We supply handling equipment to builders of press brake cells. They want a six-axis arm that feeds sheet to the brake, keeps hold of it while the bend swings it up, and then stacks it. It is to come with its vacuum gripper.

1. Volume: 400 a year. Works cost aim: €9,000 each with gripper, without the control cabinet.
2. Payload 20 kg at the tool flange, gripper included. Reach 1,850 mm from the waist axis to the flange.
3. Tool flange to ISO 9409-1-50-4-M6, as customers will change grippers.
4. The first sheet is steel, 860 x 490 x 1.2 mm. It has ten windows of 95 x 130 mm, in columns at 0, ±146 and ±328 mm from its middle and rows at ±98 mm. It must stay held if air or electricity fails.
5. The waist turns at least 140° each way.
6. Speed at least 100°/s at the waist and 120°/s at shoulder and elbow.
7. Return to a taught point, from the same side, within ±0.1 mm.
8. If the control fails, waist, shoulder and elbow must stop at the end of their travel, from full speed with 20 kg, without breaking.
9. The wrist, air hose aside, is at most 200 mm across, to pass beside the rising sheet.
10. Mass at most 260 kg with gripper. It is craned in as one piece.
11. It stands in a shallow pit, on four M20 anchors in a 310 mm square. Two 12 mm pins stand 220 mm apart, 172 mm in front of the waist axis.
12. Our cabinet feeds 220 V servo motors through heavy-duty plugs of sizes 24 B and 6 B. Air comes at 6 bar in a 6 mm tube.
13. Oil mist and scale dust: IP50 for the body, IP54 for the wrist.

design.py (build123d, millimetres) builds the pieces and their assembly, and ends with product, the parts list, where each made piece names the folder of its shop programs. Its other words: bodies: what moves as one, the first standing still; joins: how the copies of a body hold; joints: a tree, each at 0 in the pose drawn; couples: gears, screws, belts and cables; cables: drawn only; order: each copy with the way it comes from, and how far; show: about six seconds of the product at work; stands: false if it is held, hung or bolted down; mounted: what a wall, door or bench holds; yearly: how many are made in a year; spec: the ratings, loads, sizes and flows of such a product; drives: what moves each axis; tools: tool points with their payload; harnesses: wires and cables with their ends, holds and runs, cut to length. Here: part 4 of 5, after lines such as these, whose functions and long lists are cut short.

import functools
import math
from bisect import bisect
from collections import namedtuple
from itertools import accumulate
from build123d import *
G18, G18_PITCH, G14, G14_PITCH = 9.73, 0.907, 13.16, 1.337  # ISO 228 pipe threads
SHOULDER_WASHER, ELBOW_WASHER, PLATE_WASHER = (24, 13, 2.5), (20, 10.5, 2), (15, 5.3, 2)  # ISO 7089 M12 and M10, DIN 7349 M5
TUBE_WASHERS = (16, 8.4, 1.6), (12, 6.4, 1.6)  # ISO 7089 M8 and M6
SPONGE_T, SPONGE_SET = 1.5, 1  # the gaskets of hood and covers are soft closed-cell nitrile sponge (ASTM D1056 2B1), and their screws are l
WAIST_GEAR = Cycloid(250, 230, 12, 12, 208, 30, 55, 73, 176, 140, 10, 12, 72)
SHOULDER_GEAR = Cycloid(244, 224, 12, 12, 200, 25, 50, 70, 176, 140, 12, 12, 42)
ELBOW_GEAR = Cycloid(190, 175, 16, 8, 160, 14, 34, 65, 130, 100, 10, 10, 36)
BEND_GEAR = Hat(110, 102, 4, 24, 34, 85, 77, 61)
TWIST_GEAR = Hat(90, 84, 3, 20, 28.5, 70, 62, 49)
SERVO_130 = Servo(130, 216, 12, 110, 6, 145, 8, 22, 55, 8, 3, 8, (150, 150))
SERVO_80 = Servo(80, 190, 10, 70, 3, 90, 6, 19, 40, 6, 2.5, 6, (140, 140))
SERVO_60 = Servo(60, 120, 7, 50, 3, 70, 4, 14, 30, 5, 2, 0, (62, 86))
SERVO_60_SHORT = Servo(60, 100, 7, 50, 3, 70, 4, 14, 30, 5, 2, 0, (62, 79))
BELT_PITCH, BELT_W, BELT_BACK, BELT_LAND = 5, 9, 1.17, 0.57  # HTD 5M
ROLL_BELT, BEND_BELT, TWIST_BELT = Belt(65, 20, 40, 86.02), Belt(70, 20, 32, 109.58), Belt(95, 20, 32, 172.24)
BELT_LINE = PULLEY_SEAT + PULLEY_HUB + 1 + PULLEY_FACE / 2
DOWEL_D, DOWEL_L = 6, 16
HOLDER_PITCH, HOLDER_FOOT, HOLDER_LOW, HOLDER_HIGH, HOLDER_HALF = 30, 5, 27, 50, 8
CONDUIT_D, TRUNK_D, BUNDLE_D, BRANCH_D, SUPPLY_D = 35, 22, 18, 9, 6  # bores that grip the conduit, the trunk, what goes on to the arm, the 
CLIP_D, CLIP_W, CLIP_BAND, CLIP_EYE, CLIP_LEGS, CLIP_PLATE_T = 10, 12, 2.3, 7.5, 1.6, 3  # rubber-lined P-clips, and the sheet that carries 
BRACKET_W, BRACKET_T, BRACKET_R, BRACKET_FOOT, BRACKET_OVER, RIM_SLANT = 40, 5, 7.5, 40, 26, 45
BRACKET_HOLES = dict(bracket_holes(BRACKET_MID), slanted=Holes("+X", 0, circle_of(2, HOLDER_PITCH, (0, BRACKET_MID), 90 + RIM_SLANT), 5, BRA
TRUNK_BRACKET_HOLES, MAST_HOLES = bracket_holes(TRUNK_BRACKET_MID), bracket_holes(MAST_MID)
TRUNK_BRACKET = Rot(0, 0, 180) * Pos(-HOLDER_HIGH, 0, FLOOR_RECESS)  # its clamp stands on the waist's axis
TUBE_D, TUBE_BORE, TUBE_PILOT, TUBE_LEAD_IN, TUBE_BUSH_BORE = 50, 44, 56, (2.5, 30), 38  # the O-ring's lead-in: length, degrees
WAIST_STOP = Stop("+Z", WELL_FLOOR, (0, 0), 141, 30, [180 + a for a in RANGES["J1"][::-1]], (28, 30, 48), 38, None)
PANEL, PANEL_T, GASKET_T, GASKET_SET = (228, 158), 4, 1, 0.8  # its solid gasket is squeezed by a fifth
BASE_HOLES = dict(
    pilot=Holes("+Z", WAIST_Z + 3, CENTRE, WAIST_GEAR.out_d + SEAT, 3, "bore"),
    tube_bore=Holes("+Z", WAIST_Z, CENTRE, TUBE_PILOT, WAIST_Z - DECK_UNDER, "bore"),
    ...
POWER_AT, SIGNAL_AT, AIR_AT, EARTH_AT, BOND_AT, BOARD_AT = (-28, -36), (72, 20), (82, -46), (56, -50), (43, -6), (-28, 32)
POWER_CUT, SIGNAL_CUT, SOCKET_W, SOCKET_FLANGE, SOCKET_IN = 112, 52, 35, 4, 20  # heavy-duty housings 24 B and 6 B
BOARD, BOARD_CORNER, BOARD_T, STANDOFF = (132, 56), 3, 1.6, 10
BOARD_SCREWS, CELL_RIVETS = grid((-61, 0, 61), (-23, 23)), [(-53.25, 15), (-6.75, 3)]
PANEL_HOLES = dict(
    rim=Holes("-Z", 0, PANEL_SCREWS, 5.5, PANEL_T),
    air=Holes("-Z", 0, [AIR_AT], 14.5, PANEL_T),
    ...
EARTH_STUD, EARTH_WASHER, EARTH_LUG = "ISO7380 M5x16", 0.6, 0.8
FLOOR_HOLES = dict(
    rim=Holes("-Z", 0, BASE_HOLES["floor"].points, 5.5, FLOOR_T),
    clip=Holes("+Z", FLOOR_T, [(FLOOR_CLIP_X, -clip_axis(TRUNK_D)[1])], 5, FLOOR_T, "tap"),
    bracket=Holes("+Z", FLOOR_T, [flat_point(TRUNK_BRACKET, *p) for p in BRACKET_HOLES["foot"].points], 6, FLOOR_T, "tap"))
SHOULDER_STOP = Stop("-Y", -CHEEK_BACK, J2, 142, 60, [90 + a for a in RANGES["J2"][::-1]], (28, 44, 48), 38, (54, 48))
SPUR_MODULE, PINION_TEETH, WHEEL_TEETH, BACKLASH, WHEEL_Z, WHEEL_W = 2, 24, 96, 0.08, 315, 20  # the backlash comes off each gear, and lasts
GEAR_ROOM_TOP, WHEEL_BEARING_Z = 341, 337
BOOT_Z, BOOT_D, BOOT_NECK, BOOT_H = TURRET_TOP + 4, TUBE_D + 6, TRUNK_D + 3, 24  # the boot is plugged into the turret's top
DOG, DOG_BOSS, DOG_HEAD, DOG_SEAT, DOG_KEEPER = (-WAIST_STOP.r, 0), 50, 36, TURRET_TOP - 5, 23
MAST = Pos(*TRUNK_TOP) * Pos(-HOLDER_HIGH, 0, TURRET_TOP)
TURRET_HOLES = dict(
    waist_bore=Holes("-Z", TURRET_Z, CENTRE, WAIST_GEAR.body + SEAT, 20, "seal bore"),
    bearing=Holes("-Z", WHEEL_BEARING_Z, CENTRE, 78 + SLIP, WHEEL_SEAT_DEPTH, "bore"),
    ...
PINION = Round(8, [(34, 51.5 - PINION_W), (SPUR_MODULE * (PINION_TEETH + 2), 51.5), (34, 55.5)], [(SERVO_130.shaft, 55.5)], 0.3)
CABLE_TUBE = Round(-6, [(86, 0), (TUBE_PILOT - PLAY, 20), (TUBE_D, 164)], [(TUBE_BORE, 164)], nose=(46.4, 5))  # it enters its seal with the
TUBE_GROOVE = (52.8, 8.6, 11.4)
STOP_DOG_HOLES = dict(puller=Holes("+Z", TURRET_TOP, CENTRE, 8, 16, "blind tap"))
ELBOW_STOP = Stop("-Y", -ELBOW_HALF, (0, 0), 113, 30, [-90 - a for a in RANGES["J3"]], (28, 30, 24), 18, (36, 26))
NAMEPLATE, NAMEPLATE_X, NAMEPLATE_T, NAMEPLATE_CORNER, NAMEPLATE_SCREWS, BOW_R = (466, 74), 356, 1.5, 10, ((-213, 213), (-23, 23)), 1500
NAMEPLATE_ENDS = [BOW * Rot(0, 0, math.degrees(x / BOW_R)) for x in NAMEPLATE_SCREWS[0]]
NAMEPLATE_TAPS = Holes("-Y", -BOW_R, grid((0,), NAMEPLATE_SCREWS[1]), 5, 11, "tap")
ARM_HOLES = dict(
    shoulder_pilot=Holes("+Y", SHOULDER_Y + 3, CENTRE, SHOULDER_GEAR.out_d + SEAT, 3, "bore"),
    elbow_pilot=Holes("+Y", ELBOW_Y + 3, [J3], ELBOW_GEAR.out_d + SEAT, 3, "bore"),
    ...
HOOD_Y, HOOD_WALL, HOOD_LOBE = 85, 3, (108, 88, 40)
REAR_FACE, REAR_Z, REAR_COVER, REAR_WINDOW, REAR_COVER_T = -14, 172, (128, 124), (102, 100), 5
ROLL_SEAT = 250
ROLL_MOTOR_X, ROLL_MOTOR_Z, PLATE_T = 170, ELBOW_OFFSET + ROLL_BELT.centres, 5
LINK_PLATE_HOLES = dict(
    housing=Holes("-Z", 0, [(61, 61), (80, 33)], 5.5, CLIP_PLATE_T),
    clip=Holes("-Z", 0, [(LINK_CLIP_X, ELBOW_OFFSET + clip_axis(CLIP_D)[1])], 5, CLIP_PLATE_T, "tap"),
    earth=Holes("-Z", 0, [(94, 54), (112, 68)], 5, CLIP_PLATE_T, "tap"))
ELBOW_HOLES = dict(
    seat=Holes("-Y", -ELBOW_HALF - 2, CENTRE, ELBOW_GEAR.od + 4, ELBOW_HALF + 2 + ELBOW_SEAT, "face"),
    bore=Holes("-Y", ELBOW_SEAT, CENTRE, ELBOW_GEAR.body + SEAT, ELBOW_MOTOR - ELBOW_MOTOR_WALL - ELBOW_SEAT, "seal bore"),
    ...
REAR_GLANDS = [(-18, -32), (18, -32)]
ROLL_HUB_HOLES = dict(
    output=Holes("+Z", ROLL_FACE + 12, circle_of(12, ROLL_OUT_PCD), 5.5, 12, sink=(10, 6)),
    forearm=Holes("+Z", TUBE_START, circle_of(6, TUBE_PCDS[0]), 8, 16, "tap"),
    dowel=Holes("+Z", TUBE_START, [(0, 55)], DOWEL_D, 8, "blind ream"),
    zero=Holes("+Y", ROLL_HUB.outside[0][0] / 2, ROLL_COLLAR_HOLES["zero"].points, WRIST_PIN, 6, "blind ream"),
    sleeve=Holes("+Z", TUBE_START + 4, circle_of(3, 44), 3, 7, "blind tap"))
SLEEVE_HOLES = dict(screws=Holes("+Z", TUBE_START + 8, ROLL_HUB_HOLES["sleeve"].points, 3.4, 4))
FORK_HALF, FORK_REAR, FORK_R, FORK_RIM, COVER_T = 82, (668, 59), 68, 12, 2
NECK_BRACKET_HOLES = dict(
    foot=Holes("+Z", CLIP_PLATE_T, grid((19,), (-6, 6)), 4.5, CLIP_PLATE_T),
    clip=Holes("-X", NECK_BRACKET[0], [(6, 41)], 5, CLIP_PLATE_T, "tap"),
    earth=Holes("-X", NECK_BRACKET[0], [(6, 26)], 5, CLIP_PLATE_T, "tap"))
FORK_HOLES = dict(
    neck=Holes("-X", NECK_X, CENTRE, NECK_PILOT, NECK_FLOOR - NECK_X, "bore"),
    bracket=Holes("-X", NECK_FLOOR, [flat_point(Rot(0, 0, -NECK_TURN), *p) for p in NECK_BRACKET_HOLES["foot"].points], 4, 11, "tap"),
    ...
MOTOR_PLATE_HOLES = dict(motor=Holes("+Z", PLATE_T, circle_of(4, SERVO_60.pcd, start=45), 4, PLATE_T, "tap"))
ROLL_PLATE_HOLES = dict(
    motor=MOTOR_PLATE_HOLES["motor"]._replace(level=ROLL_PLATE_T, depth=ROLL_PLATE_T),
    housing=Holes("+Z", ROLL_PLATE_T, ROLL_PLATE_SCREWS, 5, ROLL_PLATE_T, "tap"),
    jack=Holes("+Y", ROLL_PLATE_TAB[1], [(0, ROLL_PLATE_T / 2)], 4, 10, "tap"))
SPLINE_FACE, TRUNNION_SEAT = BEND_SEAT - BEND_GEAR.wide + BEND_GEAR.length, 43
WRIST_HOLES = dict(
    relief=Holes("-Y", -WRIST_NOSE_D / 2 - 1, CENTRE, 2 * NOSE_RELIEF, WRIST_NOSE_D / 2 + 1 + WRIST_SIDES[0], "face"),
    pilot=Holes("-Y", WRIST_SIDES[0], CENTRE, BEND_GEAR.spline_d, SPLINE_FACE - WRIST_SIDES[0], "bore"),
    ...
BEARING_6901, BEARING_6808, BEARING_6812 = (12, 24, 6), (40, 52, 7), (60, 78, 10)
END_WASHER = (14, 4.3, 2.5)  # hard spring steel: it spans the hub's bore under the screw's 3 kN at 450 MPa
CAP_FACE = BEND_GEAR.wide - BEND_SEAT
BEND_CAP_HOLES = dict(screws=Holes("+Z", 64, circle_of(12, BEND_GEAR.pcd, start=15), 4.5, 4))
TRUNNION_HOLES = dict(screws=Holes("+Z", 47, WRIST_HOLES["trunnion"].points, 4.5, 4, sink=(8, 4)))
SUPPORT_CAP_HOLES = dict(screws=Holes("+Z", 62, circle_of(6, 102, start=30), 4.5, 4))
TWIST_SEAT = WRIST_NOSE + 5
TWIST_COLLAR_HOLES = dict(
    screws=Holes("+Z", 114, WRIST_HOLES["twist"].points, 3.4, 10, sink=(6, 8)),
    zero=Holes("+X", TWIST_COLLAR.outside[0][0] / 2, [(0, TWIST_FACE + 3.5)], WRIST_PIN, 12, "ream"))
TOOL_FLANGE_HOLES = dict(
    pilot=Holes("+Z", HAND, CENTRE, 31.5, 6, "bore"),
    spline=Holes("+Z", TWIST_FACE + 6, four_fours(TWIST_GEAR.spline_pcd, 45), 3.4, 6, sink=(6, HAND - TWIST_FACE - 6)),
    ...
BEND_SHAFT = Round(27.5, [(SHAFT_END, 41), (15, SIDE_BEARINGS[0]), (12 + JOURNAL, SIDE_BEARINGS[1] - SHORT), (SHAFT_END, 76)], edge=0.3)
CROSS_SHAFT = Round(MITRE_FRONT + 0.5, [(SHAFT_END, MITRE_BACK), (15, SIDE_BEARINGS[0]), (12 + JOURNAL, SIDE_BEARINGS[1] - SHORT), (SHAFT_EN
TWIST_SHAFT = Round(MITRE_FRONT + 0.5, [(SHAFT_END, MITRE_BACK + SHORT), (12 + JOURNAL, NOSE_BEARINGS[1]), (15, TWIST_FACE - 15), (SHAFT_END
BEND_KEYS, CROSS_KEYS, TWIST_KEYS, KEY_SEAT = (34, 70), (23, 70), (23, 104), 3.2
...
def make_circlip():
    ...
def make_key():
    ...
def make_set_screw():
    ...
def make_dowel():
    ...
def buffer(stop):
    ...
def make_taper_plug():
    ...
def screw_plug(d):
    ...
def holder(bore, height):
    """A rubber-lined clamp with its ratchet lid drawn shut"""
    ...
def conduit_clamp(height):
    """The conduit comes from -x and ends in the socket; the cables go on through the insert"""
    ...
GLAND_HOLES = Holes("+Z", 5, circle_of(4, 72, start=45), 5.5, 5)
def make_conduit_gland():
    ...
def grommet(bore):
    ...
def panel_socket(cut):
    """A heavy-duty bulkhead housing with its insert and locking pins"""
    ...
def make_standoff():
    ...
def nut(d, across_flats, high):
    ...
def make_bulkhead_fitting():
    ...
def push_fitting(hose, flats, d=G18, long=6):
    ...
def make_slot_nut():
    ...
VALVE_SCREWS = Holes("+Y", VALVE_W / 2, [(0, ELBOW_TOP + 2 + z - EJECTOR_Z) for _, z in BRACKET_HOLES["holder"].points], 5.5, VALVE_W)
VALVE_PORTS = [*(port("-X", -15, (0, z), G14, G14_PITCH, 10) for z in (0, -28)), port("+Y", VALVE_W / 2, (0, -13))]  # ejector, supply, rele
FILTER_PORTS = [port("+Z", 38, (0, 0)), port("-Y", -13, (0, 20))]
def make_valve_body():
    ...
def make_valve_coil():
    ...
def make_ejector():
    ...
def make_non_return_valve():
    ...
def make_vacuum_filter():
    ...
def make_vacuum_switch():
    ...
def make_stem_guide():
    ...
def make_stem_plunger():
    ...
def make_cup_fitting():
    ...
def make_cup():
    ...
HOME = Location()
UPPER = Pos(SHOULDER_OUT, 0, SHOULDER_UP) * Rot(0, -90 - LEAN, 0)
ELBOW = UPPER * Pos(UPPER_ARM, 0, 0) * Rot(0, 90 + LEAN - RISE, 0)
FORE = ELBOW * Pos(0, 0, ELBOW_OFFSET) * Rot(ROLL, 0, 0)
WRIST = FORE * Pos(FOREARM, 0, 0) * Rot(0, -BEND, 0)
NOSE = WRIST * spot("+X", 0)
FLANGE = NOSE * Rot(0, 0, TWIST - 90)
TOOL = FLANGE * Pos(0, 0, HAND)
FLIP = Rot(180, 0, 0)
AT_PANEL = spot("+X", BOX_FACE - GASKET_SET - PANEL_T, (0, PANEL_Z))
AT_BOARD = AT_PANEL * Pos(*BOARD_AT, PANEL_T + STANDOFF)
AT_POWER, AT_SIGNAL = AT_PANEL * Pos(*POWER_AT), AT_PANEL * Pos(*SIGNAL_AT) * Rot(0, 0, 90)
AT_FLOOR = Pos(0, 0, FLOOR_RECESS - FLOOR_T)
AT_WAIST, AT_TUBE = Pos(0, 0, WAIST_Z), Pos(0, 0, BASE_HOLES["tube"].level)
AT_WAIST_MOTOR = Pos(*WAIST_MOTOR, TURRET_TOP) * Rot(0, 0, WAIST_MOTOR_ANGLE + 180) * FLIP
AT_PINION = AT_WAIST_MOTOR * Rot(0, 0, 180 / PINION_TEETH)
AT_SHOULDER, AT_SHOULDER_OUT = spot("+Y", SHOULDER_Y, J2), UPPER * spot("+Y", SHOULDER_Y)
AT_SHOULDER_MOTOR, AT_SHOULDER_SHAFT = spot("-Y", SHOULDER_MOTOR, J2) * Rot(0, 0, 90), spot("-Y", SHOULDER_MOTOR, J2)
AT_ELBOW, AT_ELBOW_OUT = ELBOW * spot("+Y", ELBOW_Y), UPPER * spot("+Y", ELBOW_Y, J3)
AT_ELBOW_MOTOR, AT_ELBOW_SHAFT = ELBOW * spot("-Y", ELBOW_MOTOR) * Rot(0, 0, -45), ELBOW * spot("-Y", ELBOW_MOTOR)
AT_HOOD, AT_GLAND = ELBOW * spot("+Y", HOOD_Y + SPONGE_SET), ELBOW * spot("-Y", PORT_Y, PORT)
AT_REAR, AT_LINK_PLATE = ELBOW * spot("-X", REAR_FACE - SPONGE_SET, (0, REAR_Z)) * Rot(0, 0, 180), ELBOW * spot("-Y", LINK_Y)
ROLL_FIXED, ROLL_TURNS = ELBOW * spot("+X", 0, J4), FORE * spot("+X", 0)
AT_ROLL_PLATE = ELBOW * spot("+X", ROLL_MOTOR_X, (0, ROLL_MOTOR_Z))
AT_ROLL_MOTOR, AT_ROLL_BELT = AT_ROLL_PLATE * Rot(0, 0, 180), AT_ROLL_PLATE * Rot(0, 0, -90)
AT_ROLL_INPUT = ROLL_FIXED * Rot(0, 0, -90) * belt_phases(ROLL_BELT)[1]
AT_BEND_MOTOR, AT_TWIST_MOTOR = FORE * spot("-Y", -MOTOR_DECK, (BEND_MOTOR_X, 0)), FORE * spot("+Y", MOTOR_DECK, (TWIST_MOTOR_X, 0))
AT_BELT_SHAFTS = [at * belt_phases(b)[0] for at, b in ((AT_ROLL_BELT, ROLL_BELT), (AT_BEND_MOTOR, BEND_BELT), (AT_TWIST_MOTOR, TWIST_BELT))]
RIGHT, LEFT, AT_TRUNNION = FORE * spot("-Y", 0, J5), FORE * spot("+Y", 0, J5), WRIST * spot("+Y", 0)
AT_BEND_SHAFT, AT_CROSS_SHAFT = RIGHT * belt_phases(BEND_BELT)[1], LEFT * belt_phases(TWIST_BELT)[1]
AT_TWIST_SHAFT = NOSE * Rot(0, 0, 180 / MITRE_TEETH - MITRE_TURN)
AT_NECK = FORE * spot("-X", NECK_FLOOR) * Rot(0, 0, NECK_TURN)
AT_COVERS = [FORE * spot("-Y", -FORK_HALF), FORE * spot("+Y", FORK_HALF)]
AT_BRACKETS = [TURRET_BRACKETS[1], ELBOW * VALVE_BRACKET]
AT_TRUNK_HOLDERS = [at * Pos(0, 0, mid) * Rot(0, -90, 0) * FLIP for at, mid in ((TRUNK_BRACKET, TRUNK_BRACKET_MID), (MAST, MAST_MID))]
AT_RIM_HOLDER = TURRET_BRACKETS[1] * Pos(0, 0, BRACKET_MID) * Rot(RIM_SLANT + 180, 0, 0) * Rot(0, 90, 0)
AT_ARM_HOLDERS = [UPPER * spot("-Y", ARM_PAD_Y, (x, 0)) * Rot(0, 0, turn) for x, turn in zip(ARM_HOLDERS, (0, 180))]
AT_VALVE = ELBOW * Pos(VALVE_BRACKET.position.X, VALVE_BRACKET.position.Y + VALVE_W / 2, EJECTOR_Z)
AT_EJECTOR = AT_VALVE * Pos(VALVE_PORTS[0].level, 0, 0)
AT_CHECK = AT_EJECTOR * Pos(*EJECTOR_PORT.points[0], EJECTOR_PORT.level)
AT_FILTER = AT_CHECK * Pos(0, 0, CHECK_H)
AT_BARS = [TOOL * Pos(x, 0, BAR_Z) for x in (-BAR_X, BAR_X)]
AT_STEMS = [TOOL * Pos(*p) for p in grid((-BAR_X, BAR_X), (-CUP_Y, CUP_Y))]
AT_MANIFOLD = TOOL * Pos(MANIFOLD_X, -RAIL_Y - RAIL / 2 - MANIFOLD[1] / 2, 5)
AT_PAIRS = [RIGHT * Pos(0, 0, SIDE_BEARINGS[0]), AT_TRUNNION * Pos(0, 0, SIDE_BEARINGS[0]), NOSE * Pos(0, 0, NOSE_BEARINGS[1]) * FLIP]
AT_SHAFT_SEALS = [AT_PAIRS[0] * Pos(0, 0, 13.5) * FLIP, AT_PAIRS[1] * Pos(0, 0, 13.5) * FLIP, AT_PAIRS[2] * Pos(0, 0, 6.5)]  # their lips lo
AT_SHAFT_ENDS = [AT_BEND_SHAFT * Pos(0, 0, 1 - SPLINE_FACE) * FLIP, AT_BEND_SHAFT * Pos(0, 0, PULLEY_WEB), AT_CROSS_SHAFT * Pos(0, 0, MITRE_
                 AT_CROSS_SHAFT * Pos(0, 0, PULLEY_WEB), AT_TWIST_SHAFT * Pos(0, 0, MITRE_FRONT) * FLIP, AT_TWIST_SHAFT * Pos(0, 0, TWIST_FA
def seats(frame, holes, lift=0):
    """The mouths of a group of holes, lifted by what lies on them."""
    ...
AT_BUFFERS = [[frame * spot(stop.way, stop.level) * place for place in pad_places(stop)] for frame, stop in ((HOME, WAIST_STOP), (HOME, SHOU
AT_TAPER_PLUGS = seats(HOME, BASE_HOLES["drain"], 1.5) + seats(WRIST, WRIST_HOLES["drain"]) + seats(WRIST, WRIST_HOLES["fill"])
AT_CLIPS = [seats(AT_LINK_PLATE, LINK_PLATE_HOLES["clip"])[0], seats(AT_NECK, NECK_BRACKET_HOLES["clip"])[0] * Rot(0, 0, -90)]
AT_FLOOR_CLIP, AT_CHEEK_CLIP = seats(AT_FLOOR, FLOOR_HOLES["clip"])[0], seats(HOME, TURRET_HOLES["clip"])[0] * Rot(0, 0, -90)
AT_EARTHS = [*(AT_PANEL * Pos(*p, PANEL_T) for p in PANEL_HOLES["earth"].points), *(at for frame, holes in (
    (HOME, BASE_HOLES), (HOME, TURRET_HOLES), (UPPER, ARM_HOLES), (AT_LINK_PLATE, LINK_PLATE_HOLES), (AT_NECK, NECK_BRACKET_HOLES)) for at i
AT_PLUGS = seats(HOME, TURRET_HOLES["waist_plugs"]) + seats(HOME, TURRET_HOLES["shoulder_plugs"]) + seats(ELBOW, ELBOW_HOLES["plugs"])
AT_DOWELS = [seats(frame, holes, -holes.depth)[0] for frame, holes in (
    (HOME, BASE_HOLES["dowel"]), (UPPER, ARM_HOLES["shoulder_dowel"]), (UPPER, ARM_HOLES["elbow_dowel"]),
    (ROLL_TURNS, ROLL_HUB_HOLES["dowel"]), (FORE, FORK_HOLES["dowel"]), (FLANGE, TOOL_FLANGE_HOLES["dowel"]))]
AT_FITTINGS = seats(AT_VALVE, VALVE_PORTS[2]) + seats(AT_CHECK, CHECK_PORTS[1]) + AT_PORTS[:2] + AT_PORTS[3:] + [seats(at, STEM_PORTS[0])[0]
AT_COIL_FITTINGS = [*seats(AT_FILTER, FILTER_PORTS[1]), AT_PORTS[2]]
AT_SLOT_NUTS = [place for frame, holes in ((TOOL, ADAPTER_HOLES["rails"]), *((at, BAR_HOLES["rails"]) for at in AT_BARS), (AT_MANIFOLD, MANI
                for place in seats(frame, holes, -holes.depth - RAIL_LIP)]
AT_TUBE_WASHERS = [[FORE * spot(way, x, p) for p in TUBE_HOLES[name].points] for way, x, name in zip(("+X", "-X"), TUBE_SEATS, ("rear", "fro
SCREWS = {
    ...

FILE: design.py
    "arm earth": ("ISO7380 M5x10", "upper arm", seats(UPPER, ARM_HOLES["earth"], EARTH_WASHER + EARTH_LUG)),
    "nameplate foot": ("ISO7380 M5x10", "upper arm", seats(UPPER * NAMEPLATE_ENDS[0], NAMEPLATE_TAPS, NAMEPLATE_T)),
    "nameplate head": ("ISO7380 M5x10", "upper arm", seats(UPPER * NAMEPLATE_ENDS[1], NAMEPLATE_TAPS, NAMEPLATE_T)),
    "mounts": ("ISO7380 M6x8", "upper arm", seats(UPPER, ARM_HOLES["lower_mounts"]) + seats(UPPER, ARM_HOLES["upper_mounts"])),
    "elbow case": ("ISO4762 M8x35", "elbow", seats(AT_ELBOW, case_holes(ELBOW_GEAR))),
    "elbow motor": ("ISO4762 M6x20", "elbow", seats(AT_ELBOW_MOTOR, servo_holes(SERVO_80))),
    "elbow gear": ("ISO4762 M6x50", "J3 rotor", [AT_ELBOW * Pos(0, 0, 9) * FLIP]),
    "elbow buffers": ("ISO4762 M6x30", "elbow", seats(ELBOW, ELBOW_HOLES["buffers"], ELBOW_STOP.seat)),
    "link plate": ("ISO7380 M5x12", "elbow", seats(AT_LINK_PLATE, LINK_PLATE_HOLES["housing"])),
    "elbow clip": ("ISO7380 M5x8", "elbow", seats(AT_LINK_PLATE, LINK_PLATE_HOLES["clip"], CLIP_LEGS)),
    "elbow earth": ("ISO7380 M5x8", "elbow", seats(AT_LINK_PLATE, LINK_PLATE_HOLES["earth"], EARTH_WASHER + EARTH_LUG)),
    "gland": ("ISO4762 M5x14", "elbow", seats(AT_GLAND, GLAND_HOLES)),
    "hood": ("ISO7380 M4x10", "elbow", seats(ELBOW, ELBOW_HOLES["hood"], SPONGE_SET + HOOD_WALL)),
    "rear cover": ("ISO7380 M4x12", "elbow", seats(ELBOW, ELBOW_HOLES["cover"], SPONGE_SET + REAR_COVER_T)),
    "roll case": ("ISO4762 M5x45", "elbow", seats(ROLL_FIXED * Pos(0, 0, ROLL_SEAT), ROLL_CASE_HOLES)),
    "roll pulley": ("ISO4762 M4x30", "J4 input", seats(AT_ROLL_INPUT, ROLL_PULLEY_HOLES["screws"])),
    "roll motor": ("ISO4762 M4x12", "elbow", seats(AT_ROLL_MOTOR, servo_holes(SERVO_60))),
    "roll plate": ("ISO4762 M5x40", "elbow", seats(ELBOW, ELBOW_HOLES["plate"], PLATE_WASHER[2])),
    "roll jack": ("ISO7380 M4x25", "elbow", seats(ELBOW, ELBOW_HOLES["jack"], END_WASHER[2])),
    "valve bracket": ("ISO4762 M6x14", "elbow", seats(ELBOW, ELBOW_HOLES["valve"], BRACKET_T)),
    "valve": ("ISO4762 M5x30", "elbow", seats(AT_VALVE, VALVE_SCREWS, PLATE_WASHER[2])),
    "roll output": ("ISO4762 M5x20", "forearm", seats(ROLL_TURNS, ROLL_HUB_HOLES["output"])),
    "sleeve": ("ISO7380 M3x10", "forearm", seats(ROLL_TURNS, SLEEVE_HOLES["screws"])),
    "forearm rear": ("ISO4762 M8x30", "forearm", [at * Pos(0, 0, TUBE_WASHERS[0][2]) for at in AT_TUBE_WASHERS[0]]),
    "forearm front": ("ISO4762 M6x25", "forearm", [at * Pos(0, 0, TUBE_WASHERS[1][2]) for at in AT_TUBE_WASHERS[1]]),  # a ball-ended driver reaches these, 10 degrees off their axis
    "neck bracket": ("ISO4762 M4x12", "forearm", seats(AT_NECK, NECK_BRACKET_HOLES["foot"])),
    "neck clip": ("ISO7380 M5x8", "forearm", seats(AT_NECK, NECK_BRACKET_HOLES["clip"], CLIP_LEGS)),
    "neck earth": ("ISO7380 M5x8", "forearm", seats(AT_NECK, NECK_BRACKET_HOLES["earth"], EARTH_WASHER + EARTH_LUG)),
    "bend motor": ("ISO4762 M4x12", "forearm", seats(AT_BEND_MOTOR, servo_holes(SERVO_60))),
    "twist motor": ("ISO4762 M4x12", "forearm", seats(AT_TWIST_MOTOR, servo_holes(SERVO_60))),
    "bend plate": ("ISO4762 M4x12", "forearm", seats(FORE, FORK_HOLES["right_plate"], PLATE_T)),
    "twist plate": ("ISO4762 M4x12", "forearm", seats(FORE, FORK_HOLES["left_plate"], PLATE_T)),
    "bend cap": ("ISO4762 M4x35", "forearm", seats(RIGHT, BEND_CAP_HOLES["screws"])),
    "support cap": ("ISO4762 M4x10", "forearm", seats(LEFT, SUPPORT_CAP_HOLES["screws"])),
    "right cover": ("ISO7380 M3x10", "forearm", seats(FORE, FORK_HOLES["right_cover"], SPONGE_SET + COVER_T)),
    "left cover": ("ISO7380 M3x10", "forearm", seats(FORE, FORK_HOLES["left_cover"], SPONGE_SET + COVER_T)),
    "bend spline": ("ISO4762 M4x12", "wrist", seats(WRIST, WRIST_HOLES["access"], -WRIST_HOLES["access"].depth)),
    "trunnion": ("ISO4762 M4x12", "wrist", seats(AT_TRUNNION, TRUNNION_HOLES["screws"])),
    "twist collar": ("ISO4762 M3x40", "wrist", seats(NOSE, TWIST_COLLAR_HOLES["screws"])),
    **{f"shaft end {k + 1}": ("ISO7380 M4x10", ("J5 input", "J6 cross shaft", "J6 input")[k // 2], [at * Pos(0, 0, END_WASHER[2])]) for k, at in enumerate(AT_SHAFT_ENDS)},
    "tool flange": ("ISO4762 M3x12", "tool", seats(FLANGE, TOOL_FLANGE_HOLES["spline"])),
    "adapter": ("ISO4762 M6x16", "tool", seats(TOOL, ADAPTER_HOLES["flange"])),
    "rails": ("ISO4762 M6x16", "tool", seats(TOOL, ADAPTER_HOLES["rails"])),
    "bars": ("ISO4762 M6x16", "tool", [place for at in AT_BARS for place in seats(at, BAR_HOLES["rails"])]),
    "manifold": ("ISO4762 M6x30", "tool", seats(AT_MANIFOLD, MANIFOLD_HOLES["screws"])),
}


def screws(size):
    return [place * screw(size) for kind, _, places in SCREWS.values() if kind == size for place in places]


if __name__ == "__main__":
    big_servo, big_shaft, wrist_servo, wrist_shaft = servo_case(SERVO_130), servo_shaft(SERVO_130), servo_case(SERVO_60_SHORT), servo_shaft(SERVO_60_SHORT)
    small_bearing, support_bearing, wheel_bearing = bearing(BEARING_6901), bearing(BEARING_6808, 2), bearing(BEARING_6812, 2)
    bracket, dowel, key, circlip, spacer, shaft_seal = make_bracket(), make_dowel(), make_key(), make_circlip(), make_bearing_spacer(), make_shaft_seal()
    waist_pad, shoulder_pad, elbow_pad, tube_bush, harness_clip, taper_plug = buffer(WAIST_STOP), buffer(SHOULDER_STOP), buffer(ELBOW_STOP), make_tube_bush(), p_clip(CLIP_D), make_taper_plug()
    motor_pulley, wrist_pulley, wrist_cover, wrist_gasket = make_motor_pulley(), make_wrist_pulley(), make_wrist_cover(), make_wrist_gasket()
    trunk_clamp, arm_holder, standoff = holder(TRUNK_D, HOLDER_HIGH), conduit_clamp(HOLDER_LOW), make_standoff()
    rail, cross_bar, slot_nut, fitting, coil_fitting, plug = make_rail(), make_cross_bar(), make_slot_nut(), push_fitting(6, 13), push_fitting(COIL_D, 14), screw_plug(10)
    guide, plunger, stem_nut, cup_fitting, cup = make_stem_guide(), make_stem_plunger(), nut(14, 19, 5), make_cup_fitting(), make_cup()
    large_ring, small_ring, end_washer, plate_washer = o_ring(113, 2), o_ring(73, 2), make_end_washer(), ring(*PLATE_WASHER)
    shoulder_washer, elbow_washer, lock_washer = ring(*SHOULDER_WASHER), ring(*ELBOW_WASHER), ring(10, 5.3, EARTH_WASHER)
    rear_washer, front_washer, earth_nut = ring(*TUBE_WASHERS[0]), ring(*TUBE_WASHERS[1]), nut(5, 8, 4.7)
    assembly = Compound(children=[
        HOME * make_base(),  # Base-1

        AT_FLOOR * make_floor_plate(),  # Floor plate-1
        AT_PANEL * make_connector_plate(),  # Connector plate-1
        AT_PANEL * Pos(0, 0, PANEL_T) * make_connector_gasket(),  # Connector gasket-1
        AT_POWER * panel_socket(POWER_CUT),  # Power socket-1
        AT_SIGNAL * panel_socket(SIGNAL_CUT),  # Signal socket-1
        AT_PANEL * Pos(*AIR_AT) * make_bulkhead_fitting(),  # Air inlet-1
        AT_PANEL * Pos(*AIR_AT, PANEL_T) * nut(14, 17, 5),  # Air inlet nut-1
        *[at * screw(EARTH_STUD) for at in seats(AT_PANEL, PANEL_HOLES["earth"])],  # Earth stud
        *[at * lock_washer for at in AT_EARTHS],  # Earth lock washer
        *[at * Pos(0, 0, EARTH_WASHER + EARTH_LUG) * earth_nut for at in AT_EARTHS[:2]],  # Earth nut
        *[AT_BOARD * Pos(*p, -STANDOFF) * standoff for p in BOARD_SCREWS],  # Standoff
        AT_BOARD * make_encoder_board(),  # Encoder board-1
        Pos(0, 0, WHEEL_BEARING_Z + 20) * FLIP * make_tube_seal(),  # Tube seal-1
        AT_WAIST * Rot(0, 0, 180) * cycloid_carrier(WAIST_GEAR),  # J1 reducer carrier-1
        AT_WAIST * cycloid_case(WAIST_GEAR),  # J1 reducer case-1
        AT_WAIST * make_centre_gear(),  # J1 centre gear-1
        Pos(0, 0, WHEEL_Z) * make_waist_wheel(),  # Waist wheel-1
        Pos(0, 0, WHEEL_BEARING_Z) * wheel_bearing[0],  # Wheel bearing inner ring-1
        Pos(0, 0, WHEEL_BEARING_Z) * wheel_bearing[1],  # Wheel bearing outer ring-1
        AT_PINION * make_waist_pinion(),  # Waist pinion-1
        AT_PINION * Pos(0, 0, PINION.outside[-1][1]) * make_pinion_washer(),  # Pinion washer-1
        HOME * make_turret(),  # Turret-1
        AT_TUBE * make_cable_tube(),  # Cable tube-1
        AT_TUBE * Pos(0, 0, sum(TUBE_GROOVE[1:]) / 2) * o_ring(52.5, 2),  # Tube O-ring-1
        AT_TUBE * Pos(0, 0, CABLE_TUBE.start) * FLIP * tube_bush,  # Tube bush-1
        AT_TUBE * Pos(0, 0, CABLE_TUBE.outside[-1][1]) * tube_bush,  # Tube bush-2
        Pos(0, 0, BOOT_Z) * make_waist_boot(),  # Waist boot-1
        Pos(*DOG) * make_stop_dog(),  # Stop dog-1
        *[at * big_servo for at in (AT_WAIST_MOTOR, AT_SHOULDER_MOTOR)],  # Main servo
        *[at * big_shaft for at in (AT_PINION, AT_SHOULDER_SHAFT)],  # Main servo rotor
        AT_SHOULDER * cycloid_case(SHOULDER_GEAR),  # J2 reducer case-1
        AT_SHOULDER_OUT * cycloid_carrier(SHOULDER_GEAR),  # J2 reducer carrier-1
        AT_SHOULDER * input_gear(SHOULDER_GEAR, SERVO_130),  # J2 input gear-1
        UPPER * make_upper_arm(),  # Upper arm-1
        UPPER * make_nameplate(),  # Nameplate-1
        AT_ELBOW_OUT * cycloid_carrier(ELBOW_GEAR),  # J3 reducer carrier-1
        AT_ELBOW * cycloid_case(ELBOW_GEAR),  # J3 reducer case-1
        AT_ELBOW * input_gear(ELBOW_GEAR, SERVO_80),  # J3 input gear-1
        ELBOW * make_elbow_housing(),  # Elbow housing-1
        AT_ELBOW_MOTOR * servo_case(SERVO_80),  # Elbow servo-1
        AT_ELBOW_SHAFT * servo_shaft(SERVO_80),  # Elbow servo rotor-1
        AT_HOOD * make_elbow_hood(),  # Elbow hood-1
        AT_REAR * make_elbow_cover(),  # Elbow cover-1
        ELBOW * spot("-Y", HOOD_Y + SPONGE_T) * make_hood_gasket(),  # Hood gasket-1
        AT_REAR * Pos(0, 0, -SPONGE_SET) * make_elbow_gasket(),  # Elbow gasket-1
        AT_LINK_PLATE * make_link_plate(),  # Link plate-1
        AT_REAR * Pos(*REAR_GLANDS[0]) * grommet(SUPPLY_D),  # Hose grommet-1
        AT_REAR * Pos(*REAR_GLANDS[1]) * grommet(8),  # Grommet-1
        AT_GLAND * make_conduit_gland(),  # Conduit gland-1
        AT_ROLL_PLATE * make_roll_motor_plate(),  # Roll motor plate-1
        AT_ROLL_MOTOR * servo_case(SERVO_60),  # Roll servo-1
        AT_BELT_SHAFTS[0] * servo_shaft(SERVO_60),  # Roll servo rotor-1
        AT_ROLL_BELT * Pos(0, 0, BELT_LINE) * timing_belt(ROLL_BELT),  # Roll belt-1
        AT_ROLL_INPUT * make_roll_pulley(),  # Roll pulley-1
        ROLL_FIXED * make_roll_collar(),  # Roll collar-1
        ROLL_FIXED * Pos(0, 0, ROLL_SEAT) * make_roll_case(),  # J4 reducer case-1
        AT_ROLL_INPUT * Pos(0, 0, ROLL_SEAT) * make_roll_input(),  # J4 wave generator-1
        ROLL_TURNS * Pos(0, 0, ROLL_SEAT) * make_roll_output(),  # J4 reducer output-1
        ROLL_TURNS * make_roll_hub(),  # Roll hub-1
        ROLL_TURNS * make_cable_sleeve(),  # Cable sleeve-1
        FORE * make_forearm(),  # Forearm-1
        FORE * make_wrist_housing(),  # Wrist housing-1
        AT_NECK * make_neck_bracket(),  # Neck bracket-1
        *[at * wrist_gasket for at in AT_COVERS],  # Wrist gasket
        *[at * Pos(0, 0, SPONGE_SET) * wrist_cover for at in AT_COVERS],  # Wrist cover
        *[at * make_wrist_motor_plate() for at in (AT_BEND_MOTOR * Rot(0, 0, 180), AT_TWIST_MOTOR)],  # Wrist motor plate
        *[at * wrist_servo for at in (AT_BEND_MOTOR, AT_TWIST_MOTOR)],  # Wrist servo
        *[at * wrist_shaft for at in AT_BELT_SHAFTS[1:]],  # Wrist servo rotor
        *[at * motor_pulley for at in AT_BELT_SHAFTS],  # Motor pulley
        *[seats(at, PULLEY_SET_SCREW, -0.5)[0] * make_set_screw() for at in AT_BELT_SHAFTS],  # Set screw
        AT_BEND_MOTOR * Pos(0, 0, BELT_LINE) * timing_belt(BEND_BELT),  # Bend belt-1
        AT_TWIST_MOTOR * Pos(0, 0, BELT_LINE) * timing_belt(TWIST_BELT),  # Twist belt-1
        *[at * wrist_pulley for at in (AT_BEND_SHAFT, AT_CROSS_SHAFT)],  # Wrist pulley
        RIGHT * make_bend_cap(),  # Bend cap-1
        AT_BEND_SHAFT * make_bend_shaft(),  # Bend shaft-1
        RIGHT * Pos(0, 0, CAP_FACE) * FLIP * hat_ring(BEND_GEAR),  # J5 flexspline-1
        AT_TRUNNION * Pos(0, 0, -CAP_FACE) * hat_spline(BEND_GEAR, 0),  # J5 circular spline-1
        AT_BEND_SHAFT * Pos(0, 0, CAP_FACE) * FLIP * wave_generator(BEND_GEAR),  # J5 wave generator-1
        WRIST * make_wrist_body(),  # Wrist body-1
        AT_TRUNNION * Pos(0, 0, SPLINE_FACE) * make_end_cap(),  # End cap-1
        AT_TRUNNION * make_trunnion(),  # Trunnion-1
        LEFT * make_support_cap(),  # Support cap-1
        LEFT * Pos(0, 0, 54) * support_bearing[0],  # Support bearing inner ring-1
        LEFT * Pos(0, 0, 54) * support_bearing[1],  # Support bearing outer ring-1
        AT_CROSS_SHAFT * make_cross_shaft(),  # Cross shaft-1
        *[at * make_mitre_gear() for at in (AT_CROSS_SHAFT, AT_TWIST_SHAFT)],  # Mitre gear
        NOSE * make_twist_cap(),  # Twist cap-1
        AT_TWIST_SHAFT * make_twist_shaft(),  # Twist shaft-1
        NOSE * Pos(0, 0, TWIST_SEAT) * hat_ring(TWIST_GEAR),  # J6 flexspline-1
        FLANGE * Pos(0, 0, TWIST_SEAT) * hat_spline(TWIST_GEAR, 45),  # J6 circular spline-1
        AT_TWIST_SHAFT * Pos(0, 0, TWIST_SEAT) * wave_generator(TWIST_GEAR),  # J6 wave generator-1
        NOSE * make_twist_collar(),  # Twist collar-1
        FLANGE * make_tool_flange(),  # Tool flange-1
        *[at * Pos(0, 0, z) * small_bearing[0] for at in AT_PAIRS for z in (0, 14)],  # Shaft bearing inner ring
        *[at * Pos(0, 0, z) * small_bearing[1] for at in AT_PAIRS for z in (0, 14)],  # Shaft bearing outer ring
        *[at * Pos(0, 0, 6) * spacer for at in AT_PAIRS],  # Bearing spacer
        *[at * shaft_seal for at in AT_SHAFT_SEALS],  # Shaft seal
        *[at * Pos(0, 0, 20) * circlip for at in AT_PAIRS],  # Circlip
        *[at * Pos(0, 0, z) * key for at, keys in ((AT_BEND_SHAFT, BEND_KEYS), (AT_CROSS_SHAFT, CROSS_KEYS), (AT_TWIST_SHAFT, TWIST_KEYS)) for z in keys],  # Key
        *[at * end_washer for at in AT_SHAFT_ENDS + seats(ELBOW, ELBOW_HOLES["jack"])],  # End washer
        *[at * plate_washer for at in seats(ELBOW, ELBOW_HOLES["plate"]) + seats(AT_VALVE, VALVE_SCREWS) + seats(HOME, TURRET_HOLES["keeper"])],  # Plate washer
        *[at * shoulder_washer for at in seats(UPPER, ARM_HOLES["shoulder"])],  # Shoulder washer
        *[at * elbow_washer for at in seats(UPPER, ARM_HOLES["elbow"])],  # Elbow washer
        *[at * rear_washer for at in AT_TUBE_WASHERS[0]],  # Forearm washer
        *[at * front_washer for at in AT_TUBE_WASHERS[1]],  # Neck washer
        AT_WAIST * Pos(0, 0, WAIST_GEAR.flange1 + 4) * o_ring(203, 3),  # J1 case O-ring-1
        AT_SHOULDER * Pos(0, 0, SHOULDER_GEAR.flange1 + 4) * o_ring(195, 3),  # J2 case O-ring-1
        AT_ELBOW * Pos(0, 0, ELBOW_GEAR.flange1 + 4) * o_ring(155, 3),  # J3 case O-ring-1
        *[at * Pos(0, 0, 0.8) * large_ring for at in (AT_WAIST, AT_SHOULDER_OUT)],  # Carrier O-ring
        AT_ELBOW_OUT * Pos(0, 0, 0.8) * small_ring,  # J3 carrier O-ring-1
        *[at * Pos(0, 0, -0.8) * large_ring for at in (AT_WAIST_MOTOR, AT_SHOULDER_MOTOR)],  # Motor O-ring
        AT_ELBOW_MOTOR * Pos(0, 0, -0.8) * small_ring,  # J3 motor O-ring-1
        *[at * plug for at in AT_PLUGS],  # Grease plug
        *[at * taper_plug for at in AT_TAPER_PLUGS],  # Taper plug
        *[at * waist_pad for at in AT_BUFFERS[0]],  # Stop buffer
        *[at * shoulder_pad for at in AT_BUFFERS[1]],  # Shoulder buffer
        *[at * elbow_pad for at in AT_BUFFERS[2]],  # Elbow buffer
        *[at * dowel for at in AT_DOWELS],  # Dowel
        *[at * bracket for at in AT_BRACKETS],  # Bracket
        TRUNK_BRACKET * make_trunk_bracket(),  # Trunk bracket-1
        MAST * make_trunk_mast(),  # Trunk mast-1
        *[at * trunk_clamp for at in AT_TRUNK_HOLDERS],  # Trunk clamp
        AT_RIM_HOLDER * conduit_clamp(HOLDER_HIGH),  # Turret conduit clamp-1
        AT_FLOOR_CLIP * p_clip(TRUNK_D),  # Floor clip-1
        AT_CHEEK_CLIP * p_clip(BRANCH_D),  # Cheek clip-1
        *[at * harness_clip for at in AT_CLIPS],  # Harness clip
        *[at * arm_holder for at in AT_ARM_HOLDERS],  # Arm conduit clamp
        AT_VALVE * make_valve_body(),  # Valve-1
        AT_VALVE * make_valve_coil(),  # Valve coil-1
        seats(AT_VALVE, VALVE_PORTS[1])[0] * push_fitting(SUPPLY_D, 17, G14, 8),  # Supply fitting-1
        AT_EJECTOR * make_ejector(),  # Ejector-1
        AT_CHECK * make_non_return_valve(),  # Non-return valve-1
        AT_FILTER * make_vacuum_filter(),  # Vacuum filter-1
        seats(AT_FILTER, FILTER_PORTS[0])[0] * make_vacuum_switch(),  # Vacuum switch-1
        *[at * fitting for at in AT_FITTINGS],  # Hose fitting
        *[at * coil_fitting for at in AT_COIL_FITTINGS],  # Coil fitting
        TOOL * make_adapter_plate(),  # Adapter plate-1
        *[TOOL * Pos(0, y, ADAPTER_T + RAIL / 2) * rail for y in (-RAIL_Y, RAIL_Y)],  # Rail
        *[at * cross_bar for at in AT_BARS],  # Cross bar
        *[at * slot_nut for at in AT_SLOT_NUTS],  # Slot nut
        AT_MANIFOLD * make_manifold(),  # Manifold-1
        seats(AT_MANIFOLD, MANIFOLD_HOLES["plug"])[0] * screw_plug(G18),  # Manifold plug-1
        *[at * guide for at in AT_STEMS],  # Stem guide
        *[at * plunger for at in AT_STEMS],  # Stem plunger
        *[at * Pos(0, 0, BAR_Z - 5) * stem_nut for at in AT_STEMS],  # Stem nut
        *[at * Pos(0, 0, STEM_END) * cup_fitting for at in AT_STEMS],  # Cup fitting
        *[at * Pos(0, 0, STEM_END) * cup for at in AT_STEMS],  # Suction cup
        TOOL * Pos(0, 0, STEM_END + CUP_H) * make_sheet_blank(),  # Sheet blank-1
        *screws("ISO4762 M3x12"),  # Cap screw M3x12
        *screws("ISO4762 M3x40"),  # Cap screw M3x40
        *screws("ISO4762 M4x8"),  # Cap screw M4x8
        *screws("ISO4762 M4x10"),  # Cap screw M4x10
        *screws("ISO4762 M4x12"),  # Cap screw M4x12
        *screws("ISO4762 M4x30"),  # Cap screw M4x30
        *screws("ISO4762 M4x35"),  # Cap screw M4x35
        *screws("ISO4762 M5x14"),  # Cap screw M5x14
        *screws("ISO4762 M5x20"),  # Cap screw M5x20
        *screws("ISO4762 M5x30"),  # Cap screw M5x30
        *screws("ISO4762 M5x40"),  # Cap screw M5x40
        *screws("ISO4762 M5x45"),  # Cap screw M5x45
        *screws("ISO4762 M6x12"),  # Cap screw M6x12
        *screws("ISO4762 M6x14"),  # Cap screw M6x14
        *screws("ISO4762 M6x16"),  # Cap screw M6x16
        *screws("ISO4762 M6x20"),  # Cap screw M6x20
        *screws("ISO4762 M6x25"),  # Cap screw M6x25
        *screws("ISO4762 M6x30"),  # Cap screw M6x30
        *screws("ISO4762 M6x50"),  # Cap screw M6x50
        *screws("ISO4762 M8x25"),  # Cap screw M8x25
        *screws("ISO4762 M8x30"),  # Cap screw M8x30
        *screws("ISO4762 M8x35"),  # Cap screw M8x35
        *screws("ISO4762 M8x50"),  # Cap screw M8x50
        *screws("ISO4762 M10x30"),  # Cap screw M10x30
        *screws("ISO4762 M12x40"),  # Cap screw M12x40
        *screws("ISO4762 M12x45"),  # Cap screw M12x45
        *screws("ISO7380 M3x6"),  # Button screw M3x6
        *screws("ISO7380 M3x10"),  # Button screw M3x10
        *screws("ISO7380 M4x10"),  # Button screw M4x10
        *screws("ISO7380 M4x12"),  # Button screw M4x12
        *screws("ISO7380 M4x25"),  # Button screw M4x25
        *screws("ISO7380 M5x8"),  # Button screw M5x8
        *screws("ISO7380 M5x10"),  # Button screw M5x10
        *screws("ISO7380 M5x12"),  # Button screw M5x12
        *screws("ISO7380 M6x8"),  # Button screw M6x8
        *screws("ISO7380 M8x25"),  # Button screw M8x25
    ])


# ---- Pieces
def point(frame, *xyz):
    return [round(v, 3) for v in (frame * Pos(*xyz or (0, 0, 0))).position]


def heading(frame, way="+Z"):
    return [round(v, 6) for v in (frame * Pos(*WAYS.get(way, way))).position - frame.position]


def threads(*groups, frames=(HOME,)):
    return [{"male": False, "d": h.d, "pitch": pitch_of(h), "from": point(at), "to": point(at, 0, 0, -PORT_THREAD if h.kind == "port" else -h.depth)}
            for h in groups if h.kind in ("tap", "blind tap", "port") for frame in frames for at in seats(frame, h)]


def thread(male, d, pitch, start, end):
    return [{"male": male, "d": d, "pitch": pitch, "from": [0, 0, start], "to": [0, 0, end]}]


def made(name, material, finish, holes=None, tapped=()):
    return {name: {"folder": name.lower().replace(" ", "_"), "material": material, "finish": finish, "threads": [*threads(*(holes or {}).values()), *tapped]}}


def bought(name, what, material, finish, grams, tapped=(), **more):
    return {name: {"bought": what, "material": material, "finish": finish, "grams": grams, "threads": list(tapped), **more}}


def screw_name(size):
    return size.replace("ISO4762", "Cap screw").replace("ISO7380", "Button screw")


# The foundry delivers the aluminium castings as T6 and the iron ones stress relieved; neither treatment is a step of its own here
RED, BLACK, IRON, CAST_ALUMINIUM, ALUMINIUM, MILD, STEEL = "#d8262c paint", "black paint", "ductile iron", "aluminium A356", "aluminium 6061-T6", "mild steel S235", "alloy steel"
J1_UNIT = "hollow cycloidal reducer 100C, 36.75 to 1, 980 N m, with main bearings and centre gear"
J2_UNIT = "two-stage cycloidal reducer 110E, 111 to 1, 1078 N m, with main bearings and input gear"
J3_UNIT = "two-stage cycloidal reducer 40E, 121 to 1, 412 N m, with main bearings and input gear"
J4_UNIT = "sealed hollow strain wave reducer size 32, 50 to 1, 76 N m, with crossed roller bearing"
J5_UNIT = "hat-type strain wave reducer size 25, 80 to 1, 63 N m, with crossed roller bearing"
J6_UNIT = "hat-type strain wave reducer size 20, 50 to 1, 25 N m, with crossed roller bearing"
MAIN_SERVO = "AC servo motor 130 frame, 220 V 1.8 kW, 11.5 N m, 12 A, with oil seal, 24 V brake and absolute encoder"
ELBOW_SERVO = "AC servo motor 80 frame, 220 V 1.2 kW, 4 N m, 5 A, with oil seal, 24 V brake and absolute encoder"
ROLL_SERVO = "AC servo motor 60 frame, 220 V 400 W, 1.27 N m, 2.8 A, with 24 V brake and absolute encoder"
WRIST_SERVO = "AC servo motor 60 frame, 220 V 200 W, 0.64 N m, 1.5 A, with 24 V brake and absolute encoder"
# At rest the valve feeds the ejector, so the sheet stays held when the 24 V fail; when the air fails, the non-return valve shuts the vacuum in.
# Switched on, it stops the ejector, and its second outlet lifts the non-return valve, which vents the cups.
VALVE = "pneumatic solenoid valve 5/2, spring return, G1/4, 24 V DC 3 W, upright"
STEM = "level compensator M14x1 with inner spring, stroke 20, G1/4 and G1/8"
P_CLIP = f"rubber-lined steel cable clip for a bundle of {{}}, band {CLIP_W} wide, hole for M5"
CUP = "sheet metal suction pad 60 mm, nitrile, with G1/4 nipple, 130 N at -0.6 bar"
PIECES = {
    **made("Base", IRON, BLACK, BASE_HOLES),
    **made("Turret", IRON, RED, TURRET_HOLES),
    **made("Upper arm", CAST_ALUMINIUM, RED, ARM_HOLES, threads(NAMEPLATE_TAPS, frames=NAMEPLATE_ENDS)),
    **made("Elbow housing", CAST_ALUMINIUM, RED, ELBOW_HOLES),
    **made("Forearm", CAST_ALUMINIUM, RED),
    **made("Wrist housing", CAST_ALUMINIUM, RED, FORK_HOLES),
    **made("Wrist body", CAST_ALUMINIUM, RED, WRIST_HOLES),
    **made("Elbow hood", "ABS", "black plastic"),
    **made("Elbow cover", "ABS", "black plastic"),
    **made("Wrist cover", "aluminium 5052-H32", BLACK),
    **made("Wrist gasket", "foam", "black rubber"),
    **made("Nameplate", "stainless steel 304", "blackened steel"),
    **made("Floor plate", MILD, "zinc steel", FLOOR_HOLES),
    **made("Connector plate", MILD, "zinc steel", PANEL_HOLES),
    **made("Connector gasket", "rubber NBR", "black rubber"),
    **made("Encoder board", "FR4", "green plastic"),
    **made("Bracket", "structural steel S355", "zinc steel", BRACKET_HOLES),

    **made("Roll motor plate", MILD, "zinc steel", ROLL_PLATE_HOLES),
    **made("Wrist motor plate", MILD, "zinc steel", MOTOR_PLATE_HOLES),
    **made("Waist wheel", "alloy steel 42CrMo4", "steel"),
    **made("Waist pinion", "case-hardening steel 16MnCr5", "steel"),
    **made("Cable tube", "steel C45", "blackened steel"),
    **made("Stop dog", "alloy steel 42CrMo4", "blackened steel", STOP_DOG_HOLES),
    **made("Roll collar", ALUMINIUM, "black anodised"),
    **made("Roll hub", ALUMINIUM, "black anodised", ROLL_HUB_HOLES),
    **made("Cable sleeve", "acetal (POM)", "white plastic"),
    **made("Roll pulley", ALUMINIUM, "aluminium"),
    **made("Wrist pulley", ALUMINIUM, "aluminium"),
    **made("Bend cap", ALUMINIUM, "aluminium"),
    **made("Support cap", ALUMINIUM, "aluminium"),
    **made("Twist cap", ALUMINIUM, "aluminium"),
    **made("Trunnion", "steel C45", "blackened steel"),
    **made("Bearing spacer", "steel C45", "steel"),
    **made("Bend shaft", "steel C45", "steel", end_holes(BEND_SHAFT)),
    **made("Cross shaft", "steel C45", "steel", end_holes(CROSS_SHAFT)),
    **made("Twist shaft", "steel C45", "steel", end_holes(TWIST_SHAFT)),
    **made("Twist collar", ALUMINIUM, "black anodised"),
    **made("Tool flange", "steel C45", "blackened steel", TOOL_FLANGE_HOLES),
    **made("Adapter plate", ALUMINIUM, "aluminium"),
    **made("Rail", "aluminium 6063-T6", "aluminium"),
    **made("Cross bar", ALUMINIUM, "aluminium"),
    **made("Manifold", ALUMINIUM, "aluminium", MANIFOLD_HOLES),
    **made("Hood gasket", "foam", "black rubber"),
    **made("Elbow gasket", "foam", "black rubber"),
    **made("Link plate", MILD, "zinc steel", LINK_PLATE_HOLES),
    **made("Neck bracket", MILD, "zinc steel", NECK_BRACKET_HOLES),
    **made("Trunk bracket", "structural steel S355", "zinc steel", TRUNK_BRACKET_HOLES),
    **made("Trunk mast", "structural steel S355", BLACK, MAST_HOLES),
    **made("Pinion washer", "alloy steel 42CrMo4", "steel"),
    **made("End washer", "spring steel", "blackened steel"),
    **bought("Sheet blank", "punched steel blank 860 x 490 x 1.2", "steel DC01", "steel", 2800, prop=True),  # the customer's work, which only the vacuum holds to the tool
    **bought("J1 reducer case", J1_UNIT, STEEL, "blackened steel", 7500),
    **bought("J1 reducer carrier", J1_UNIT, STEEL, "steel", 11000, threads(carrier_holes(WAIST_GEAR))),
    **bought("J1 centre gear", J1_UNIT, STEEL, "steel", 1000, threads(CENTRE_GEAR_HOLES)),
    **bought("J2 reducer case", J2_UNIT, STEEL, "blackened steel", 5000),
    **bought("J2 reducer carrier", J2_UNIT, STEEL, "blackened steel", 12000, threads(carrier_holes(SHOULDER_GEAR))),
    **bought("J2 input gear", J2_UNIT, STEEL, "steel", 480),
    **bought("J3 reducer case", J3_UNIT, STEEL, "blackened steel", 3300),
    **bought("J3 reducer carrier", J3_UNIT, STEEL, "blackened steel", 5800, threads(carrier_holes(ELBOW_GEAR))),
    **bought("J3 input gear", J3_UNIT, STEEL, "steel", 320),
    **bought("J4 reducer case", J4_UNIT, STEEL, "steel", 2900),
    **bought("J4 reducer output", J4_UNIT, STEEL, "steel", 900, threads(ROLL_OUTPUT_HOLES)),
    **bought("J4 wave generator", J4_UNIT, STEEL, "steel", 350, threads(ROLL_INPUT_HOLES)),
    **bought("J5 flexspline", J5_UNIT, STEEL, "blackened steel", 620),
    **bought("J5 circular spline", J5_UNIT, STEEL, "steel", 510, threads(spline_holes(BEND_GEAR, 0))),
    **bought("J5 wave generator", J5_UNIT, STEEL, "steel", 180),
    **bought("J6 flexspline", J6_UNIT, STEEL, "blackened steel", 380),
    **bought("J6 circular spline", J6_UNIT, STEEL, "steel", 320, threads(spline_holes(TWIST_GEAR, 45))),
    **bought("J6 wave generator", J6_UNIT, STEEL, "steel", 110),
    **bought("Main servo", MAIN_SERVO, "aluminium", BLACK, 8860),
    **bought("Main servo rotor", MAIN_SERVO, STEEL, "steel", 340, threads(shaft_tap(SERVO_130))),
    **bought("Elbow servo", ELBOW_SERVO, "aluminium", BLACK, 4080),
    **bought("Elbow servo rotor", ELBOW_SERVO, STEEL, "steel", 220, threads(shaft_tap(SERVO_80))),
    **bought("Roll servo", ROLL_SERVO, "aluminium", BLACK, 1390),
    **bought("Roll servo rotor", ROLL_SERVO, STEEL, "steel", 110),
    **bought("Wrist servo", WRIST_SERVO, "aluminium", BLACK, 990),
    **bought("Wrist servo rotor", WRIST_SERVO, STEEL, "steel", 110),
    **bought("Motor pulley", "timing pulley HTD 5M, 20 teeth, 9 mm belt, bore 14, keyway", ALUMINIUM, "aluminium", 28, threads(PULLEY_SET_SCREW)),
    **{f"{name} belt": {"bought": f"timing belt HTD 5M, 9 wide, endless, {b.teeth * BELT_PITCH} long", "material": "rubber", "finish": "black rubber", "grams": round(0.15 * b.teeth), "flexible": True}
       for name, b in (("Roll", ROLL_BELT), ("Bend", BEND_BELT), ("Twist", TWIST_BELT))},
    **bought("Mitre gear", "stock mitre gear, module 1.5, 20 teeth, bore 10 with keyway, hardened", STEEL, "steel", 50),
    "Shaft bearing inner ring": {"bought": "BEARING 6901"},  # the greased kind, 2RS
    "Shaft bearing outer ring": {"bought": "BEARING 6901"},
    **bought("Support bearing inner ring", "sealed ball bearing 6808, 40 x 52 x 7", "bearing steel", "steel", 12),
    **bought("Support bearing outer ring", "sealed ball bearing 6808, 40 x 52 x 7", "bearing steel", "steel", 22),
    **bought("Wheel bearing inner ring", "sealed ball bearing 6812, 60 x 78 x 10", "bearing steel", "steel", 40),
    **bought("Wheel bearing outer ring", "sealed ball bearing 6812, 60 x 78 x 10", "bearing steel", "steel", 65),
    **bought("Circlip", "bore circlip DIN 472 24 x 1.2, groove 25.2 x 1.3", "spring steel", "blackened steel", 1.4, flexible=True),
    **bought("Key", "feather key 3 x 3 x 10, round ends", "steel C45", "steel", 0.7),
    "Earth stud": {"bought": EARTH_STUD},
    "Earth nut": {"bought": "ISO4032 M5"},
    **bought("Earth lock washer", "serrated lock washer DIN 6798 for M5", "spring steel", "zinc steel", 0.3),
    **bought("Plate washer", "heavy large washer DIN7349 M5, 15 x 2, zinc steel", MILD, "zinc steel", 2.4),
    "Shoulder washer": {"bought": "ISO7089 M12"},
    "Elbow washer": {"bought": "ISO7089 M10"},
    "Forearm washer": {"bought": "ISO7089 M8"},
    "Neck washer": {"bought": "ISO7089 M6"},
    "Set screw": {"bought": "ISO4026 M4x5"},
    "Dowel": {"bought": f"ISO2338 {DOWEL_D}x{DOWEL_L}"},
    **{f"{name} O-ring": {"bought": f"ORING {size}"} for name, size in (
        ("J1 case", "203x3"), ("J2 case", "195x3"), ("J3 case", "155x3"), ("Carrier", "113x2"), ("J3 carrier", "73x2"), ("Motor", "113x2"), ("J3 motor", "73x2"), ("Tube", "52.5x2"))},
    **bought("Tube seal", "rotary shaft seal 50 x 72 x 8, type AS, nbr", "rubber", "black rubber", 37),
    **bought("Shaft seal", "rotary shaft seal 15 x 24 x 7, type A, nbr", "rubber", "black rubber", 4),
    **bought("End cap", "rubber-covered sealing end cap 40 x 7, nbr", "rubber", "black rubber", 10),
    **bought("Taper plug", "taper screw plug DIN906 M10x1, steel, hexagon socket 5", MILD, "blackened steel", 4, thread(True, 10, 1, 0, -8)),
    **bought("Grease plug", "short screw plug M10x1 with seal, hexagon socket", MILD, "zinc steel", 7, thread(True, 10, 1, 0, -6)),
    **bought("Manifold plug", "short screw plug G1/8 with seal, hexagon socket", "brass", "nickel", 7, thread(True, G18, G18_PITCH, 0, -6)),
    **{name: {"bought": "polyurethane stop pad {} x {} x {}, 95 Shore A, counterbored for M6".format(*stop.pad), "material": "polyurethane rubber", "finish": "black rubber",
              "grams": round(math.prod(stop.pad) / 900)} for name, stop in (("Stop buffer", WAIST_STOP), ("Shoulder buffer", SHOULDER_STOP), ("Elbow buffer", ELBOW_STOP))},
    **bought("Trunk clamp", f"rubber-lined cable bundle clamp {TRUNK_D} with ratchet lid, tall foot", "PA6", "black plastic", 25),
    **bought("Turret conduit clamp", f"conduit end clamp {CONDUIT_D} with ratchet lid and strain relief insert {BUNDLE_D}, tall foot", "PA6", "black plastic", 43),
    **bought("Arm conduit clamp", f"conduit end clamp {CONDUIT_D} with ratchet lid and strain relief insert {BUNDLE_D}", "PA6", "black plastic", 35),
    **bought("Conduit gland", f"split flanged conduit gland {CONDUIT_D} with strain relief insert {BUNDLE_D}", "PA6", "black plastic", 88),
    **bought("Harness clip", P_CLIP.format(CLIP_D), MILD, "zinc steel", 7),
    **bought("Floor clip", P_CLIP.format(TRUNK_D), MILD, "zinc steel", 12),
    **bought("Cheek clip", P_CLIP.format(BRANCH_D), MILD, "zinc steel", 7),
    **bought("Tube bush", f"push-in tube end bush {TUBE_BORE} x {TUBE_BUSH_BORE} with rounded mouth", "PA6", "black plastic", 8),
    **bought("Waist boot", f"slit rubber cable boot with a neck of {BOOT_NECK}, for a hole of {BOOT_D}", "rubber", "black rubber", 30),
    **bought("Grommet", "rubber grommet 8 x 13, panel 5", "rubber", "black rubber", 1.5),
    **bought("Hose grommet", f"rubber grommet {SUPPLY_D} x 13, panel 5", "rubber", "black rubber", 1.7),
    **bought("Power socket", "heavy-duty bulkhead socket 24 B, 46 pins and earth, 500 V 16 A", "aluminium", "grey paint", 320),
    **bought("Signal socket", "heavy-duty bulkhead socket 6 B, 24 pins, 250 V 10 A", "aluminium", "grey paint", 170),
    **bought("Air inlet", f"bulkhead push-in fitting M14x1, {SUPPLY_D} mm tube, 10 bar", "brass", "nickel", 25, thread(True, 14, 1, 0, 14)),
    **bought("Air inlet nut", "panel nut M14x1, 17 across flats", "brass", "nickel", 4, thread(False, 14, 1, 0, 5)),
